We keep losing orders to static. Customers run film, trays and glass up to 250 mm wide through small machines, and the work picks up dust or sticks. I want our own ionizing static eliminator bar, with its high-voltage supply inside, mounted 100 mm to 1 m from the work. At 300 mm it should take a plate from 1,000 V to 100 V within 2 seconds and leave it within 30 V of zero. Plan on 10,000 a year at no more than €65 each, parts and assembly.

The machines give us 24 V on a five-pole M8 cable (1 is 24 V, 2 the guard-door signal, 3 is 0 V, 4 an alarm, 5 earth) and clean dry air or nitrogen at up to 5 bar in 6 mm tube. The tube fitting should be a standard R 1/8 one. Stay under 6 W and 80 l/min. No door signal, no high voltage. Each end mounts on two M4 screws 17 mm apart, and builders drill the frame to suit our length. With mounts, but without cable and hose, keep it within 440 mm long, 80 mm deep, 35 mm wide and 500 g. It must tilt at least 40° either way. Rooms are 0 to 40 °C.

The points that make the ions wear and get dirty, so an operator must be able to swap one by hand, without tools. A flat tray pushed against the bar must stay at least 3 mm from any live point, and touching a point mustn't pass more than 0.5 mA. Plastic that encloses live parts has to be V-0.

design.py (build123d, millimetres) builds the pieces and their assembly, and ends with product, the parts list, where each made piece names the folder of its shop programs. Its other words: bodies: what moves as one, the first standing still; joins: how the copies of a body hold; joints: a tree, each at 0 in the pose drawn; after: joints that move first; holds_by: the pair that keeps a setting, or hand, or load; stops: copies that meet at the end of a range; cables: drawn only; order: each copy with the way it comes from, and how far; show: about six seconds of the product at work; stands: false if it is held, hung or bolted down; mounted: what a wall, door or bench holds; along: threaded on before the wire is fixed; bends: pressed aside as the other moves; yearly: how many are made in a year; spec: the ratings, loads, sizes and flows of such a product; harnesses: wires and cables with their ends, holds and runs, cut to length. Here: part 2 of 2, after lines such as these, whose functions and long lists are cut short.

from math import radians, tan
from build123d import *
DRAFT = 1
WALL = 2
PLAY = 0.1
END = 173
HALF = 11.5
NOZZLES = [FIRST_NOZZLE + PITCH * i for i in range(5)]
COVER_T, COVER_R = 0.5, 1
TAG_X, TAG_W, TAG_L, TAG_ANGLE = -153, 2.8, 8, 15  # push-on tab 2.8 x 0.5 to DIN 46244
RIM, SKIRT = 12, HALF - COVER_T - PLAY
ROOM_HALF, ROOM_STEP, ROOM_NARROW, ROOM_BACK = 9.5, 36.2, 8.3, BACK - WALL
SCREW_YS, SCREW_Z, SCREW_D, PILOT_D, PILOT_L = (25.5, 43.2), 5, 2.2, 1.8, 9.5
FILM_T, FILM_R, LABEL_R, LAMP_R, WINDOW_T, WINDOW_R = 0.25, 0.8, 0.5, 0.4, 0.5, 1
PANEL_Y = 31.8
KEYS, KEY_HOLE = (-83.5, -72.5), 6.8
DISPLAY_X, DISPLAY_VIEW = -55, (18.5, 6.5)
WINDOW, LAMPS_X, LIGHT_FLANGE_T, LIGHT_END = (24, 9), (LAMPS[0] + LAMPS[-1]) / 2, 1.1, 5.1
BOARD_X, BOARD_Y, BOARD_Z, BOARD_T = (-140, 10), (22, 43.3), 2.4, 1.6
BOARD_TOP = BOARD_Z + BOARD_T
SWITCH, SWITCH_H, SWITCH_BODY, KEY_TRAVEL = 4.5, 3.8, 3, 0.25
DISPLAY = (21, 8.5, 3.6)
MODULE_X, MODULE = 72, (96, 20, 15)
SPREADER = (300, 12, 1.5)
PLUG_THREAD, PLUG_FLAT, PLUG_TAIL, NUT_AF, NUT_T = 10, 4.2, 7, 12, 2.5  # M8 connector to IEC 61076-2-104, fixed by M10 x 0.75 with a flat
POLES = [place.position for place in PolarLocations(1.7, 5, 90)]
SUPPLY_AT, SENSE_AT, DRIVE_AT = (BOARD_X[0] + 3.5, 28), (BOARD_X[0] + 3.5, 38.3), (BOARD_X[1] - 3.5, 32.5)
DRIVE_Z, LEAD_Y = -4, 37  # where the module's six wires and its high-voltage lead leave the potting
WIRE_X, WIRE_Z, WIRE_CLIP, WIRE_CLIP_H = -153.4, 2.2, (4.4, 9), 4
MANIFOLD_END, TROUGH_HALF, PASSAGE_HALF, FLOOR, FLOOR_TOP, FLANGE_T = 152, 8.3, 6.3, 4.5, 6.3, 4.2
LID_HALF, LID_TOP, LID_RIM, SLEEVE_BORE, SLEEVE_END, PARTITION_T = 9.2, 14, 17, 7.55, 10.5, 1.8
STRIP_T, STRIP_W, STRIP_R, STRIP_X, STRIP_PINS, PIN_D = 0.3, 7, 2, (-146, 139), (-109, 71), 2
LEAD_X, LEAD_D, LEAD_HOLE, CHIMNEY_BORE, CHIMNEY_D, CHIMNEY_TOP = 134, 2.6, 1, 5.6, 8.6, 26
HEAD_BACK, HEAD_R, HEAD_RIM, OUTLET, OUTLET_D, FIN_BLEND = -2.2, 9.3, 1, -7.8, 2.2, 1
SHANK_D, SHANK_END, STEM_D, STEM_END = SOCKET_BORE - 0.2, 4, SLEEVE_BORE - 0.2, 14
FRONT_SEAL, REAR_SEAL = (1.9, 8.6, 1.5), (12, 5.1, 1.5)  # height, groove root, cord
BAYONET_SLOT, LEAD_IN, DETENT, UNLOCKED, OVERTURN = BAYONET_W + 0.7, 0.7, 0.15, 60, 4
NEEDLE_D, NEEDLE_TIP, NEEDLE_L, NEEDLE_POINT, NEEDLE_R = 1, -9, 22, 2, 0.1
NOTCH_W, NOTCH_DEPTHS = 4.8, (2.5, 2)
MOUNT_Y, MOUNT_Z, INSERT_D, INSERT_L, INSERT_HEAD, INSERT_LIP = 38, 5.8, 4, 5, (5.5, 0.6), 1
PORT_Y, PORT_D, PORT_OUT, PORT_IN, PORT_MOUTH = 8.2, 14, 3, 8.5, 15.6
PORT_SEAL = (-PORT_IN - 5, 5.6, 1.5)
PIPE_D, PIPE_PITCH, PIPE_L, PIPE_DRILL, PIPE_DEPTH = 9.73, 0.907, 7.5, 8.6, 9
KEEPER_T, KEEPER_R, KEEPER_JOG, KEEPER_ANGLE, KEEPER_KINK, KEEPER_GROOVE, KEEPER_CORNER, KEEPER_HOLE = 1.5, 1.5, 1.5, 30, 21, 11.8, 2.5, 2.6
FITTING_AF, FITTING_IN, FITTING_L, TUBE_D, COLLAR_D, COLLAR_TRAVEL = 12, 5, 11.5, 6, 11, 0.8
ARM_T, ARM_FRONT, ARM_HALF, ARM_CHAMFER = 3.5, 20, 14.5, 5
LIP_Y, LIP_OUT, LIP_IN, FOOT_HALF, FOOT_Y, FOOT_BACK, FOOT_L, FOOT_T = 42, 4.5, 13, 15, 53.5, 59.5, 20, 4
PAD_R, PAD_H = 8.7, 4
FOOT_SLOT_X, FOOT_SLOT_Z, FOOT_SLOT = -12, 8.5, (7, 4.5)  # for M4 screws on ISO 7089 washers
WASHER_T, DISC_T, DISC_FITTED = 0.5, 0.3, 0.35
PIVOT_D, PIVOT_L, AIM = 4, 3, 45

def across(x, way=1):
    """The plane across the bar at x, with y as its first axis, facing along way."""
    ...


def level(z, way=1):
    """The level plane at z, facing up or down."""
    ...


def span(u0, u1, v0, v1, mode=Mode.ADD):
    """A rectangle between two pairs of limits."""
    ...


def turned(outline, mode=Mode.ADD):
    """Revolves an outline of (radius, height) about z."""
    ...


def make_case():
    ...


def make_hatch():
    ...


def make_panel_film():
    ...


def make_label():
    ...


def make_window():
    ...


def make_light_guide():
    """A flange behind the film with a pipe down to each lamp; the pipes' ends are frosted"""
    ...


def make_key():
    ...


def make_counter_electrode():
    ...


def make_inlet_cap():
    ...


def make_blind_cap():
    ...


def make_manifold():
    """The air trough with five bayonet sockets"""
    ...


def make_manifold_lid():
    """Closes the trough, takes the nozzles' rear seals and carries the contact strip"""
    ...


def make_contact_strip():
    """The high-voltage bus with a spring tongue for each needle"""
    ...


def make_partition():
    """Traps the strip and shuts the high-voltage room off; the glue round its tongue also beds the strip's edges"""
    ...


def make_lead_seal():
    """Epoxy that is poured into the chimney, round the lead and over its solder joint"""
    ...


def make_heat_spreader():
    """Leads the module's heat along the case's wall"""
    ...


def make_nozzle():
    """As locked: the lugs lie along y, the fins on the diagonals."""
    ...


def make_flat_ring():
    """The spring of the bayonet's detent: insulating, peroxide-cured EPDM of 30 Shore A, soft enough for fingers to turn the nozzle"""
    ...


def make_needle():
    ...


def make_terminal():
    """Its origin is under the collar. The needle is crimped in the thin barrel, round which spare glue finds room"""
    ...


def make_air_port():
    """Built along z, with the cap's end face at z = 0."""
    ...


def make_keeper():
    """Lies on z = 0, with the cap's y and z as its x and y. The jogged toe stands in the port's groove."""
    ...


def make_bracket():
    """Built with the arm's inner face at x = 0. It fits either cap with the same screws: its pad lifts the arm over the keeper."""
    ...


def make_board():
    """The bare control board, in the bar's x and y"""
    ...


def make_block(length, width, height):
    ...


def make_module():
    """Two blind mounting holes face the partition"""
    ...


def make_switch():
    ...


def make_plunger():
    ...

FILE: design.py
def make_fitting():
    with BuildPart() as fitting:
        turned([(2.1, -FITTING_IN), (PIPE_D / 2, -FITTING_IN), (PIPE_D / 2, 1.2), (5.8, 1.2), (5.8, 8.6), (5.3, 9.2), (4.8, 9.2), (4.8, FITTING_L), (4.05, FITTING_L),
                (4.05, FITTING_L - 5), (TUBE_D / 2, FITTING_L - 5), (TUBE_D / 2, -1), (2.1, -1)])
        with BuildPart() as hexagon:
            with BuildSketch(level(1.2)):
                RegularPolygon(FITTING_AF / 2, 6, major_radius=False, rotation=15)
            extrude(amount=4.8)
            turned([(5, 1.2), (5.9, 1.2), (7, 1.8), (7, 5.4), (5.9, 6), (5, 6)], Mode.INTERSECT)
    return fitting.part


def make_collar():
    z = FITTING_L + COLLAR_TRAVEL
    with BuildPart() as collar:
        turned([(TUBE_D / 2 + 0.05, z - 4.5), (4, z - 4.5), (4, z), (COLLAR_D / 2, z), (COLLAR_D / 2, z + 1), (COLLAR_D / 2 - 0.3, z + 1.3), (TUBE_D / 2 + 0.3, z + 1.3),
                (TUBE_D / 2 + 0.05, z + 1)])
    return collar.part


def make_plug():
    """Mounted from inside: the flange bears on the cap's wall, whose outer face is at z = 0."""
    r, flange = PLUG_THREAD / 2, -WALL - 1.5
    with BuildPart() as plug:
        turned([(0, -PLUG_TAIL), (4, -PLUG_TAIL), (4, flange), (r + 1, flange), (r + 1, -WALL), (r, -WALL), (r, 4), (4, 4), (4, 12), (2.8, 12), (2.8, 5), (0, 5)])
        with BuildSketch(level(-WALL)):
            span(-r, r, PLUG_FLAT, r + 1)
        extrude(amount=WALL + 4, mode=Mode.SUBTRACT)
        with BuildSketch(level(5)):
            with Locations(*POLES):
                Circle(0.5)
        extrude(amount=6)
    return plug.part


def make_screw(d, length, head, height, point):
    """A pan head screw with a cross recess."""
    with BuildPart() as screw:
        turned([(0, -length), (point[0], -length), (d / 2, point[1] - length), (d / 2, 0), (head / 2, 0), (head / 2, height), (0, height)])
        fillet(screw.edges().sort_by(Axis.Z)[-1], 0.6 * height)
        with BuildSketch(level(height, -1)):
            Rectangle(0.55 * head, 0.14 * head)
            Rectangle(0.14 * head, 0.55 * head)
        extrude(amount=0.6 * height, mode=Mode.SUBTRACT)
    return screw.part


def make_tube(outside, bore, z0, z1):
    with BuildPart() as tube:
        turned([(bore / 2, z0), (outside / 2, z0), (outside / 2, z1), (bore / 2, z1)])
    return tube.part


def make_insert():
    head, bottom = INSERT_HEAD[0] / 2, -INSERT_L
    with BuildPart() as insert:
        turned([(1.5, 0), (1.5, bottom), (head, bottom), (head, bottom + INSERT_HEAD[1]), (INSERT_D / 2, bottom + INSERT_HEAD[1]), (INSERT_D / 2, 0)])
    return insert.part


def make_disc_spring():
    with BuildPart() as spring:
        turned([(1.6, DISC_FITTED - DISC_T), (3, 0), (3, DISC_T), (1.6, DISC_FITTED)])
    return spring.part


def make_nut():
    with BuildPart() as nut:
        with BuildSketch():
            RegularPolygon(NUT_AF / 2, 6, major_radius=False)
            Circle(PLUG_THREAD / 2, mode=Mode.SUBTRACT)
        extrude(amount=NUT_T)
    return nut.part


def make_o_ring(bore, cord):
    with BuildPart() as ring:
        Torus((bore + cord) / 2, cord / 2)
    return ring.part


MID = FOOT_HALF
BAR = Pos(0, 0, MID)
DEEP = BAR * Rot(-90, 0, 0)
SOCKETS = [DEEP * Pos(x, 0, 0) for x in NOZZLES]
ENDS = [BAR * Pos(END, 0, 0), BAR * Pos(-END, 0, 0) * Rot(0, 180, 0)]
OUTWARD = Rot(0, 90, 0)
PORT, PLUG = (end * Pos(0, PORT_Y, 0) * OUTWARD for end in ENDS)
CAP_SCREWS = [end * Pos(-depth, y, z) * OUTWARD for end in ENDS for y, depth in zip(SCREW_YS, NOTCH_DEPTHS) for z in (SCREW_Z, -SCREW_Z)]
del CAP_SCREWS[1]
MOUNTS = [end * Pos(0, MOUNT_Y, z) * OUTWARD for end in ENDS for z in (MOUNT_Z, -MOUNT_Z)]
CLAMPS = MOUNTS[2:] + MOUNTS[:2]  # the plug end's first, like the brackets
SPREADER_AT = BAR * Pos(0, RIM, -ROOM_HALF) * Rot(DRAFT, 0, 0) * Pos(0, ROOM_STEP - RIM - SPREADER[1] / 2 - PLAY, 0)
SWITCHES = [BAR * Pos(x, PANEL_Y, BOARD_TOP) for x in KEYS]

if __name__ == "__main__":
    nozzle, ring, needle, terminal, key = make_nozzle(), make_flat_ring(), make_needle(), make_terminal(), make_key()
    front_seal, rear_seal, switch, plunger = make_o_ring(8.5, FRONT_SEAL[2]), make_o_ring(5, REAR_SEAL[2]), make_switch(), make_plunger()
    cap_screw, bracket_screw = make_screw(SCREW_D, 13, 4.2, 1.8, (0.2, 1.8)), make_screw(3, 14, 5.6, 2.4, (1.15, 0.35))
    bracket, insert, washer, disc_spring = make_bracket(), make_insert(), make_tube(7, 3.2, 0, WASHER_T), make_disc_spring()
    assembly = Compound(children=[
        BAR * make_case(),  # Case-1
        BAR * make_hatch(),  # Hatch-1
        BAR * Pos(0, 0, HALF - FILM_T) * make_panel_film(),  # Panel film-1
        BAR * Pos(0, 0, HALF - FILM_T) * make_label(),  # Label-1
        BAR * Pos(DISPLAY_X, PANEL_Y, HALF - FILM_T - WINDOW_T) * make_window(),  # Window-1
        BAR * Pos(LAMPS_X, PANEL_Y, HALF - FILM_T - LIGHT_FLANGE_T) * make_light_guide(),  # Light guide-1
        *[at * Pos(0, 0, SWITCH_H) * key for at in SWITCHES],  # Key
        BAR * make_counter_electrode(),  # Counter electrode-1
        ENDS[0] * make_inlet_cap(),  # Inlet cap-1
        ENDS[1] * make_blind_cap(),  # Blind cap-1
        DEEP * make_manifold(),  # Manifold-1
        DEEP * make_manifold_lid(),  # Manifold lid-1
        DEEP * Pos(0, 0, LID_RIM - STRIP_T) * make_contact_strip(),  # Contact strip-1
        DEEP * make_partition(),  # Partition-1
        DEEP * Pos(LEAD_X, 0, LID_RIM) * make_lead_seal(),  # Lead seal-1
        SPREADER_AT * make_heat_spreader(),  # Heat spreader-1
        *[at * nozzle for at in SOCKETS],  # Nozzle
        *[at * Pos(0, 0, HEAD_BACK) * ring for at in SOCKETS],  # Flat ring
        *[at * Pos(0, 0, NEEDLE_TIP) * needle for at in SOCKETS],  # Needle
        *[at * Pos(0, 0, STEM_END) * terminal for at in SOCKETS],  # Terminal
        *[at * Pos(0, 0, FRONT_SEAL[0]) * front_seal for at in SOCKETS],  # Front O-ring
        *[at * Pos(0, 0, REAR_SEAL[0]) * rear_seal for at in SOCKETS],  # Rear O-ring
        PORT * make_air_port(),  # Air port-1
        PORT * Pos(0, 0, PORT_SEAL[0]) * make_o_ring(5.5, PORT_SEAL[2]),  # Port O-ring-1
        ENDS[0] * across(0).location * make_keeper(),  # Keeper-1
        PORT * Pos(0, 0, PORT_OUT) * make_fitting(),  # Fitting-1
        PORT * Pos(0, 0, PORT_OUT) * make_collar(),  # Release collar-1
        *[end * Pos(PAD_H, 0, 0) * Rot(0, 180, 0) * bracket for end in ENDS[::-1]],  # Bracket
        BAR * Pos(0, 0, BOARD_Z) * make_board(),  # Control board-1
        BAR * Pos(DISPLAY_X, PANEL_Y, BOARD_TOP) * make_block(*DISPLAY),  # Display-1
        *[at * switch for at in SWITCHES],  # Key switch
        *[at * plunger for at in SWITCHES],  # Switch plunger
        BAR * Pos(MODULE_X, ROOM_BACK - MODULE[1] / 2, -MODULE[2] / 2) * make_module(),  # High-voltage module-1
        PLUG * make_plug(),  # Supply plug-1
        PLUG * make_nut(),  # Plug nut-1
        *[at * cap_screw for at in CAP_SCREWS],  # Cap screw
        ENDS[0] * Pos(KEEPER_T, SCREW_YS[0], -SCREW_Z) * OUTWARD * make_screw(SCREW_D, 16, 4.2, 1.8, (0.2, 1.8)),  # Keeper screw-1
        *[at * Pos(0, 0, -INSERT_LIP) * insert for at in MOUNTS],  # Insert
        *[at * Pos(0, 0, PAD_H + ARM_T) * washer for at in CLAMPS],  # Washer
        *[at * Pos(0, 0, PAD_H + ARM_T + WASHER_T) * disc_spring for at in CLAMPS],  # Disc spring
        *[at * Pos(0, 0, PAD_H + ARM_T + WASHER_T + DISC_FITTED) * bracket_screw for at in CLAMPS],  # Bracket screw
    ])


def made(name, material, finish, **more):
    return {name: {"folder": name.lower().replace(" ", "_"), "material": material, "finish": finish, **more}}


def bought(name, what, **more):
    return {name: {"bought": what, **more}}


WHITE, PALE, BLUE_GREY, BLACK = "#e6e5e2 plastic", "#dcdbd8 plastic", "#8a91a6 plastic", "black plastic"
FITTING_NAME = "push-in fitting R 1/8 with sealant coat, for 6 mm tube, 1 MPa"
SWITCH_NAME = "tact switch 4.5 x 4.5 x 3.8, 1.6 N, 12 V 50 mA"
X, Y, Z = Vector(1, 0, 0), Vector(0, 1, 0), Vector(0, 0, 1)
FIVE, TWO = range(1, 6), (1, 2)
CARTRIDGE = ("Nozzle", "Needle", "Terminal", "Flat ring", "Front O-ring", "Rear O-ring")
PIVOT = (-END, MOUNT_Y, MID)
BAYONET_RANGE = {"slide": [SHANK_END - FLOOR, 0], "turn": [0, UNLOCKED + OVERTURN]}


def copies(name, count):
    return [f"{name}-{i + 1}" for i in range(count)]


def put(what, way=None, travel=0, **more):
    return {"put": what if isinstance(what, list) else [what], **({"from": way, "travel": travel} if way else {}), **more}


def spot(x, y, z=0):
    """A point that is given in the bar's frame."""
    return (BAR * Pos(x, y, z)).position


def wire_clip(side):
    return {"by": "Manifold lid-1", "at": spot(WIRE_X, LID_TOP + WIRE_CLIP_H / 2, side * WIRE_Z), "along": Y}


# Wiring
WIRE = "AWG28 PTFE"  # the largest size that JST SH contacts take, in an insulation that bears ozone
# From pin 1 of J1 on: net, pole of the M8 plug, its colour to IEC 60947-5-2, amps. 0 V also carries the alarm's load
SUPPLY_WIRES = [("VIN", 1, "brown", 0.5), ("GND", 3, "blue", 0.6), ("ALARM_OUT", 4, "black", 0.1), ("EARTH", 5, "grey", 0.001), ("RUN", 2, "white", 0.001)]
# From pin 1 of J2 on: net, colour, amps
DRIVE_WIRES = [("+24V", "red", 0.15), ("GND", "black", 0.15), ("POS_ON", "orange", 0.005), ("NEG_ON", "yellow", 0.005), ("HV_LEVEL", "white", 0.001), ("RETURN", "grey", 0.001)]
ION_AMPS = 0.0002
SUPPLY_LOOP = [spot(*p) for p in ((-155, 9, 6), (-161, 6, 8), (-166, 10, 8), (-167, 16, 3), (-163, 17, -3), (-158, 14, -4), (-158, 9, -1))]
SENSE_LOOP = [spot(*p) for p in ((-153, 8, -4), (-153, 4, -7), (-157, 3, -9))]
TAG_WAY = -X.rotate(Axis.Z, -TAG_ANGLE)

product = {
    "name": "Static eliminator bar",
    "yearly": 10000,
    "pieces": {
        **made("Case", "PC-ABS V0", WHITE),
        **made("Hatch", "PC-ABS V0", WHITE),
        **made("Panel film", "polyester film", "#66759b plastic"),
        **made("Label", "polyester film", "white plastic"),
        **made("Window", "PC V0", "clear"),
        **made("Light guide", "PC V0", "clear"),
        **made("Key", "PC-ABS V0", BLACK),
        **made("Counter electrode", "stainless steel 304", "#e2e1dc stainless steel", flexible=True),
        **made("Inlet cap", "PC-ABS V0", BLUE_GREY),
        **made("Blind cap", "PC-ABS V0", BLUE_GREY),
        **made("Manifold", "PC-ABS V0", BLACK),
        **made("Manifold lid", "PC-ABS V0", BLACK),
        **made("Contact strip", "phosphor bronze", "nickel", flexible=True),
        **made("Partition", "PC-ABS V0", BLACK),
        **made("Lead seal", "cast epoxy V0", BLACK),
        **made("Heat spreader", "aluminium 6063-T6", "aluminium"),
        **made("Nozzle", "PBT-GF30 V0", PALE),
        **made("Flat ring", "rubber EPDM", "black rubber"),
        **made("Needle", "tungsten", "tungsten"),
        **made("Terminal", "brass C260", "nickel"),
        **made("Air port", "aluminium 6061-T6", "#5d6475 anodised aluminium", threads=[{"male": False, "d": PIPE_D, "pitch": PIPE_PITCH, "from": [0, 0, PORT_OUT], "to": [0, 0, PORT_OUT - PIPE_L]}]),
        **made("Keeper", "stainless steel 304", "#e2e1dc stainless steel"),
        **made("Bracket", "PBT-GF30", PALE),
        **made("Control board", "FR4", "FR4"),
        **bought("Front O-ring", "ORING 8.5x1.5, PTFE-coated", material="rubber FKM"),
        **bought("Rear O-ring", "ORING 5x1.5, PTFE-coated", material="rubber FKM"),
        **bought("Port O-ring", "ORING 5.5x1.5", material="rubber FKM"),
        **bought("Fitting", FITTING_NAME, finish="nickel", material="brass", grams=11,
                 threads=[{"male": True, "d": PIPE_D, "pitch": PIPE_PITCH, "from": [0, 0, 1], "to": [0, 0, -FITTING_IN]}]),
        **bought("Release collar", FITTING_NAME, finish="#1487e6 plastic", material="acetal", grams=0.4),
        **bought("Display", "three-digit LED display module with I2C driver, 5 V 0.08 W", finish="#8f8f96 plastic", grams=1.5),
        **bought("Key switch", SWITCH_NAME, finish=BLACK, grams=0.15),
        **bought("Switch plunger", SWITCH_NAME, finish=BLACK, grams=0.02),
        **bought("High-voltage module", "potted bipolar high-voltage module 24 V 3.6 W, +-7 kV, with 35 Mohm protective resistor, floating return, thermal cut-out and potted-in leads",
                 finish=BLACK, material="cast epoxy", grams=60),
        **bought("Supply plug", "M8 panel connector, rear mounting, 5 poles, 30 V 3 A, with potted-in leads and a JST SH housing", finish="nickel", material="brass", grams=6,
                 threads=[{"male": True, "d": PLUG_THREAD, "pitch": 0.75, "from": [0, 0, 4], "to": [0, 0, -WALL]}]),
        **bought("Plug nut", "connector panel nut M10 x 0.75, 12 across flats", finish="nickel", material="brass", grams=1,
                 threads=[{"male": False, "d": PLUG_THREAD, "pitch": 0.75, "from": [0, 0, 0], "to": [0, 0, NUT_T]}]),
        **bought("Cap screw", "TAPPING 2.2x13", finish="nickel"),
        **bought("Keeper screw", "TAPPING 2.2x16", finish="nickel"),
        **bought("Insert", "knurled heat-set insert M3 x 5 with head, for a 4 mm hole", finish="nickel", material="brass", grams=0.3,
                 threads=[{"male": False, "d": 3, "pitch": 0.5, "from": [0, 0, 0], "to": [0, 0, -INSERT_L]}]),
        **bought("Washer", "ISO7089 M3", finish="nickel"),
        **bought("Disc spring", "disc spring 6 x 3.2 x 0.3, free height 0.45, 105 N at 0.1", finish="stainless steel", material="stainless spring steel 301", grams=0.05),
        **bought("Bracket screw", "ISO7045 M3x14", finish="nickel"),
    },
    "bodies": {
        # The machine's frame holds both brackets still, so they are one body
        "bracket": copies("Bracket", 2),
        "bar": [f"{name}-1" for name in ("Case", "Hatch", "Panel film", "Label", "Counter electrode", "Inlet cap", "Blind cap", "Manifold", "Manifold lid",
                                         "Contact strip", "Partition", "Air port", "Port O-ring", "Keeper", "Keeper screw", "Fitting", "Control board", "Display",
                                         "High-voltage module", "Supply plug", "Plug nut", "Window", "Light guide", "Lead seal", "Heat spreader")]
        + copies("Key switch", 2) + copies("Cap screw", 7) + copies("Insert", 4) + copies("Washer", 4) + copies("Disc spring", 4)
        + copies("Bracket screw", 4),
        **{f"nozzle {i}": [f"{name}-{i}" for name in CARTRIDGE] for i in FIVE},
        # A key only rests on its plunger, with 0.4 mm of lift to the case's wall; the two are taken as one body
        **{f"key {i}": [f"Key-{i}", f"Switch plunger-{i}"] for i in TWO},
        "collar": ["Release collar-1"],
    },
    "joins": [
        # Tongues bedded in epoxy; each seam is leak tested, and the second also at high voltage
        ["Manifold lid-1", "Manifold-1", "glue"], ["Partition-1", "Manifold lid-1", "glue"], ["Lead seal-1", "Partition-1", "glue"],
        ["Manifold lid-1", "Case-1", "snap"], ["Counter electrode-1", "Manifold-1", "snap"], ["Hatch-1", "Case-1", "snap"], ["Hatch-1", "Partition-1", "snap"],
        ["Panel film-1", "Case-1", "glue"], ["Label-1", "Case-1", "glue"], ["Window-1", "Panel film-1", "glue"], ["Light guide-1", "Panel film-1", "glue"],
        # Heat-conducting silicone, which also fills the gaps at the module's sides
        ["Heat spreader-1", "Case-1", "glue"], ["High-voltage module-1", "Case-1", "glue"], ["High-voltage module-1", "Heat spreader-1", "glue"],
        # Neutral-curing silicone on the pegs and in the forks, which lets the case's guides and stops align both
        ["High-voltage module-1", "Partition-1", "glue"], ["Control board-1", "Partition-1", "glue"],
        *[[part, "Control board-1", "solder"] for part in ("Display-1", "Key switch-1", "Key switch-2")],
        # The inserts are knurled and set hot
        *[[f"Insert-{i}", "Inlet cap-1" if i < 3 else "Blind cap-1", "press"] for i in range(1, 5)],
        # The terminals are drawn without the crimp's dents
        *[[f"Needle-{i}", f"Terminal-{i}", "crimp"] for i in FIVE],
        *[[f"Terminal-{i}", f"Nozzle-{i}", "glue"] for i in FIVE],
    ],
    "joints": [
        # The bar swings with its four bracket screws slackened; they have no joints of their own
        {"name": "aim", "type": "hinge", "on": "bracket", "moves": "bar", "at": PIVOT, "axis": X, "range": [-AIM, AIM], "holds_by": ["Bracket-1", "Blind cap-1"]},
        # A nozzle sinks into its flat ring to pass the detent. Unlocked, it pulls out as in the order
        *[{"name": f"unlock {i}", "type": "turn-slide", "on": "bar", "moves": f"nozzle {i}", "at": at.position, "axis": -Y,
           "range": BAYONET_RANGE, "after": {f"unlock {i}.slide": -DETENT}, "holds_by": [f"Flat ring-{i}", "Manifold-1"]} for i, at in zip(FIVE, SOCKETS)],
        *[{"name": f"press {i}", "type": "slide", "on": "bar", "moves": f"key {i}", "at": at.position, "axis": -Z, "range": [0, KEY_TRAVEL],
           "holds_by": [f"Switch plunger-{i}", f"Key switch-{i}"]} for i, at in zip(TWO, SWITCHES)],
        {"name": "release", "type": "slide", "on": "bar", "moves": "collar", "at": PORT.position, "axis": -X, "range": [0, COLLAR_TRAVEL],
         "holds_by": ["Release collar-1", "Fitting-1"]},
    ],
    "stops": [
        *[{"joint": "aim", "at": at, "between": ["Bracket screw-2", "Bracket-1"]} for at in (-AIM, AIM)],
        *[{"joint": f"unlock {i}.{way}", "at": at, "between": [f"Nozzle-{i}", "Manifold-1"]} for i in FIVE for way, at in (("slide", 0), ("turn", 0), ("turn", UNLOCKED + OVERTURN))],
        *[{"joint": f"press {i}", "at": KEY_TRAVEL, "between": [f"Switch plunger-{i}", f"Key switch-{i}"]} for i in TWO],
        {"joint": "release", "at": COLLAR_TRAVEL, "between": ["Release collar-1", "Fitting-1"]},
    ],
    "bends": [["Contact strip-1", f"Terminal-{i}"] for i in FIVE],
    "harnesses": [
        # Potted at both ends, so that nothing under the hatch is live to the touch; one wide bend, clear of walls, spreader and hooks.
        # It is threaded through the chimney and soldered before the strip is laid in. Its insulation, primed for the epoxy, runs down to the strip
        {"name": "High voltage", "after": "High-voltage module-1",
         "ends": {"module": {"on": "High-voltage module-1", "by": "lead", "at": spot(MODULE_X + MODULE[0] / 2, LEAD_Y), "out": X},
                  "strip": {"on": "Contact strip-1", "by": "solder", "at": spot(LEAD_X, LID_RIM), "out": Y, "after": "Contact strip-1"}},
         "holds": {"seal": {"by": "Lead seal-1", "at": spot(LEAD_X, (LID_RIM + CHIMNEY_TOP) / 2), "along": Y, "after": "Lead seal-1"}},
         "runs": [["module", 24.5, "seal", 3.5, "strip"]],
         "cables": [{"kind": "1x0.25 silicone high-voltage cable 15 kV, red", "d": LEAD_D, "from": "module", "to": "strip", "cores": [["HV", "1", "1", "red", ION_AMPS]]}]},
        # The module's own wires, in an S that lets their plug be drawn
        {"name": "Drive", "after": "@board",
         "ends": {"J2": {"board": "Control board-1", "ref": "J2"},
                  "module": {"on": "High-voltage module-1", "by": "lead", "at": spot(MODULE_X - MODULE[0] / 2, DRIVE_AT[1], DRIVE_Z), "out": -X, "row": Y, "pitch": 1}},
         "runs": [["J2", 20, "module"]],
         "wires": [[net, f"J2.{pin}", f"module.{pin}", f"{WIRE} {colour}", amps] for pin, (net, colour, amps) in enumerate(DRIVE_WIRES, 1)]},
        # The M8 plug's own wires. One turn of slack lies under the blind cap, so that the plug is fixed with the cap in the hand
        {"name": "Supply", "after": "@board",
         "ends": {"J1": {"board": "Control board-1", "ref": "J1"},
                  "M8": {"on": "Supply plug-1", "by": "lead", "at": spot(PLUG_TAIL - END, PORT_Y), "out": X,
                         "pins": {str(i): (PLUG * Pos(pole.X, pole.Y, -PLUG_TAIL)).position for i, pole in enumerate(POLES, 1)}}},
         "holds": {"clip": wire_clip(1)},
         "runs": [["J1", 20, "clip"], {"via": ["clip", 62, *SUPPLY_LOOP, "M8"], "cover": "twisted"}],
         "wires": [[net, f"J1.{pin}", f"M8.{pole}", f"{WIRE} {colour}", amps] for pin, (net, pole, colour, amps) in enumerate(SUPPLY_WIRES, 1)]},
        # A wire from each pin of J3: together they fill the crimp of the flag receptacle, which goes on once the electrode is in place
        {"name": "Sense", "after": "@board",
         "ends": {"J3": {"board": "Control board-1", "ref": "J3"},
                  "tab": {"on": "Counter electrode-1", "by": f"flag {TAG_W}", "at": spot(TAG_X, COVER_T / 2) + (TAG_L - 1) * TAG_WAY, "out": -Z, "row": TAG_WAY,
                          "after": "Counter electrode-1"}},
         "holds": {"clip": wire_clip(-1)},
         "runs": [{"via": ["J3", 32, "clip", 24, *SENSE_LOOP, "tab"], "cover": "twisted"}],
         "wires": [["ELECTRODE", f"J3.{pin}", "tab.1", f"{WIRE} violet", ION_AMPS] for pin in TWO]},
    ],
    "order": [
        put("Case-1"), put("Heat spreader-1", path=[Z, -30 * Y]),
        put(copies("Key", 2), path=[-4 * Z, -30 * Y]),
        {"group": "board", "steps": [put("Control board-1"), put("Display-1", Z, 10), *[put([f"Key switch-{i}", f"Switch plunger-{i}"], Z, 10) for i in TWO]]},
        # Manifold, module and board are wired and tested in the open, and go into the case as one
        {"group": "manifold", "steps": [put("Manifold-1"), put("Manifold lid-1", Y, 10), put("Contact strip-1", Y, 10), put("Partition-1", Y, 10),
                                        put("High-voltage module-1", Y, 10), put("Lead seal-1", in_place="poured"), put("@board", Y, 10)]},
        put("@manifold", -Y, 40), put("Counter electrode-1", -Y, 30),
        put(["Window-1", "Light guide-1"], Z, 10), put(["Panel film-1", "Label-1"], Z, 10), put("Hatch-1", Z, 20),
        {"group": "inlet cap", "steps": [put("Inlet cap-1"), put(["Insert-1", "Insert-2"], -X, 25)]}, put("@inlet cap", X, 30),
        {"group": "blind cap", "steps": [put("Blind cap-1"), put(["Insert-3", "Insert-4"], X, 25), put("Supply plug-1", X, 40), put("Plug nut-1", -X, 15)]},
        put("@blind cap", -X, 30),
        put(copies("Cap screw", 7)[:3], X, 20), put(copies("Cap screw", 7)[3:], -X, 20),
        {"group": "port", "steps": [put("Air port-1"), put(["Fitting-1", "Release collar-1"], X, 15), put("Port O-ring-1", -X, 10), put("Keeper-1", Y, 10)]},
        put("@port", X, 25), put("Keeper screw-1", X, 20),
        *[step for i, at in zip(FIVE, SOCKETS) for step in (
            {"group": f"emitter {i}", "steps": [put(f"Terminal-{i}"), put(f"Needle-{i}", -Y, 10), put(f"Nozzle-{i}", -Y, 30), put(f"Flat ring-{i}", Y, 20),
                                                put([f"Front O-ring-{i}", f"Rear O-ring-{i}"], Y, 20)]},
            put(f"@emitter {i}", -Y, 25, turn={"at": at.position, "axis": -Y, "angle": UNLOCKED}))],
        put("Bracket-1", -X, 15), put(copies("Washer", 2), -X, 25), put(copies("Disc spring", 2), -X, 25), put(copies("Bracket screw", 2), -X, 30),
        put("Bracket-2", X, 15), put(copies("Washer", 4)[2:], X, 25), put(copies("Disc spring", 4)[2:], X, 25), put(copies("Bracket screw", 4)[2:], X, 30),
    ],
    "show": [{"move": {"unlock 5.slide": -DETENT}, "seconds": 0.1}, {"move": {"unlock 5.turn": UNLOCKED}, "seconds": 0.7},
             {"move": {"unlock 5.turn": 0}, "seconds": 0.7}, {"move": {"unlock 5.slide": 0}, "seconds": 0.1}, {"move": {"press 1": KEY_TRAVEL}, "seconds": 0.3},
             {"move": {"press 1": 0}, "seconds": 0.3}, {"light": True, "seconds": 1.4}, {"move": {"aim": -AIM}, "seconds": 1.2}, {"move": {"aim": 0}, "seconds": 1.2}],
    "stands": False,
    "mounted": copies("Bracket", 2),

    "spec": {
        "size": [394, 72.5, 30], "grams": 390, "volts": 24, "watts": 4.5, "bar": 5, "range_c": [0, 40], "celsius": [0, 40],
        "mates": [["Air port-1", "Rp 1/8"], *[[name, f"holes {2 * FOOT_SLOT_Z:g}"] for name in copies("Bracket", 2)]],
        "wetted": ["Fitting-1", "Air port-1", "Port O-ring-1", "Manifold-1", "Manifold lid-1",
                   *[f"{name}-{i}" for name in CARTRIDGE if name != "Flat ring" for i in FIVE]],
        "meets": ["clean dry air", "nitrogen", "ozone"],
        "loads": [{"in": "Manifold-1", "bar": 5}],
        "flows": [{"of": "air", "bar": 5, "in": [END + PORT_OUT + 4, PORT_Y, MID], "out": [x + 0.75, OUTLET + 0.5, MID], "bore": 0.4} for x in NOZZLES],
    },
}
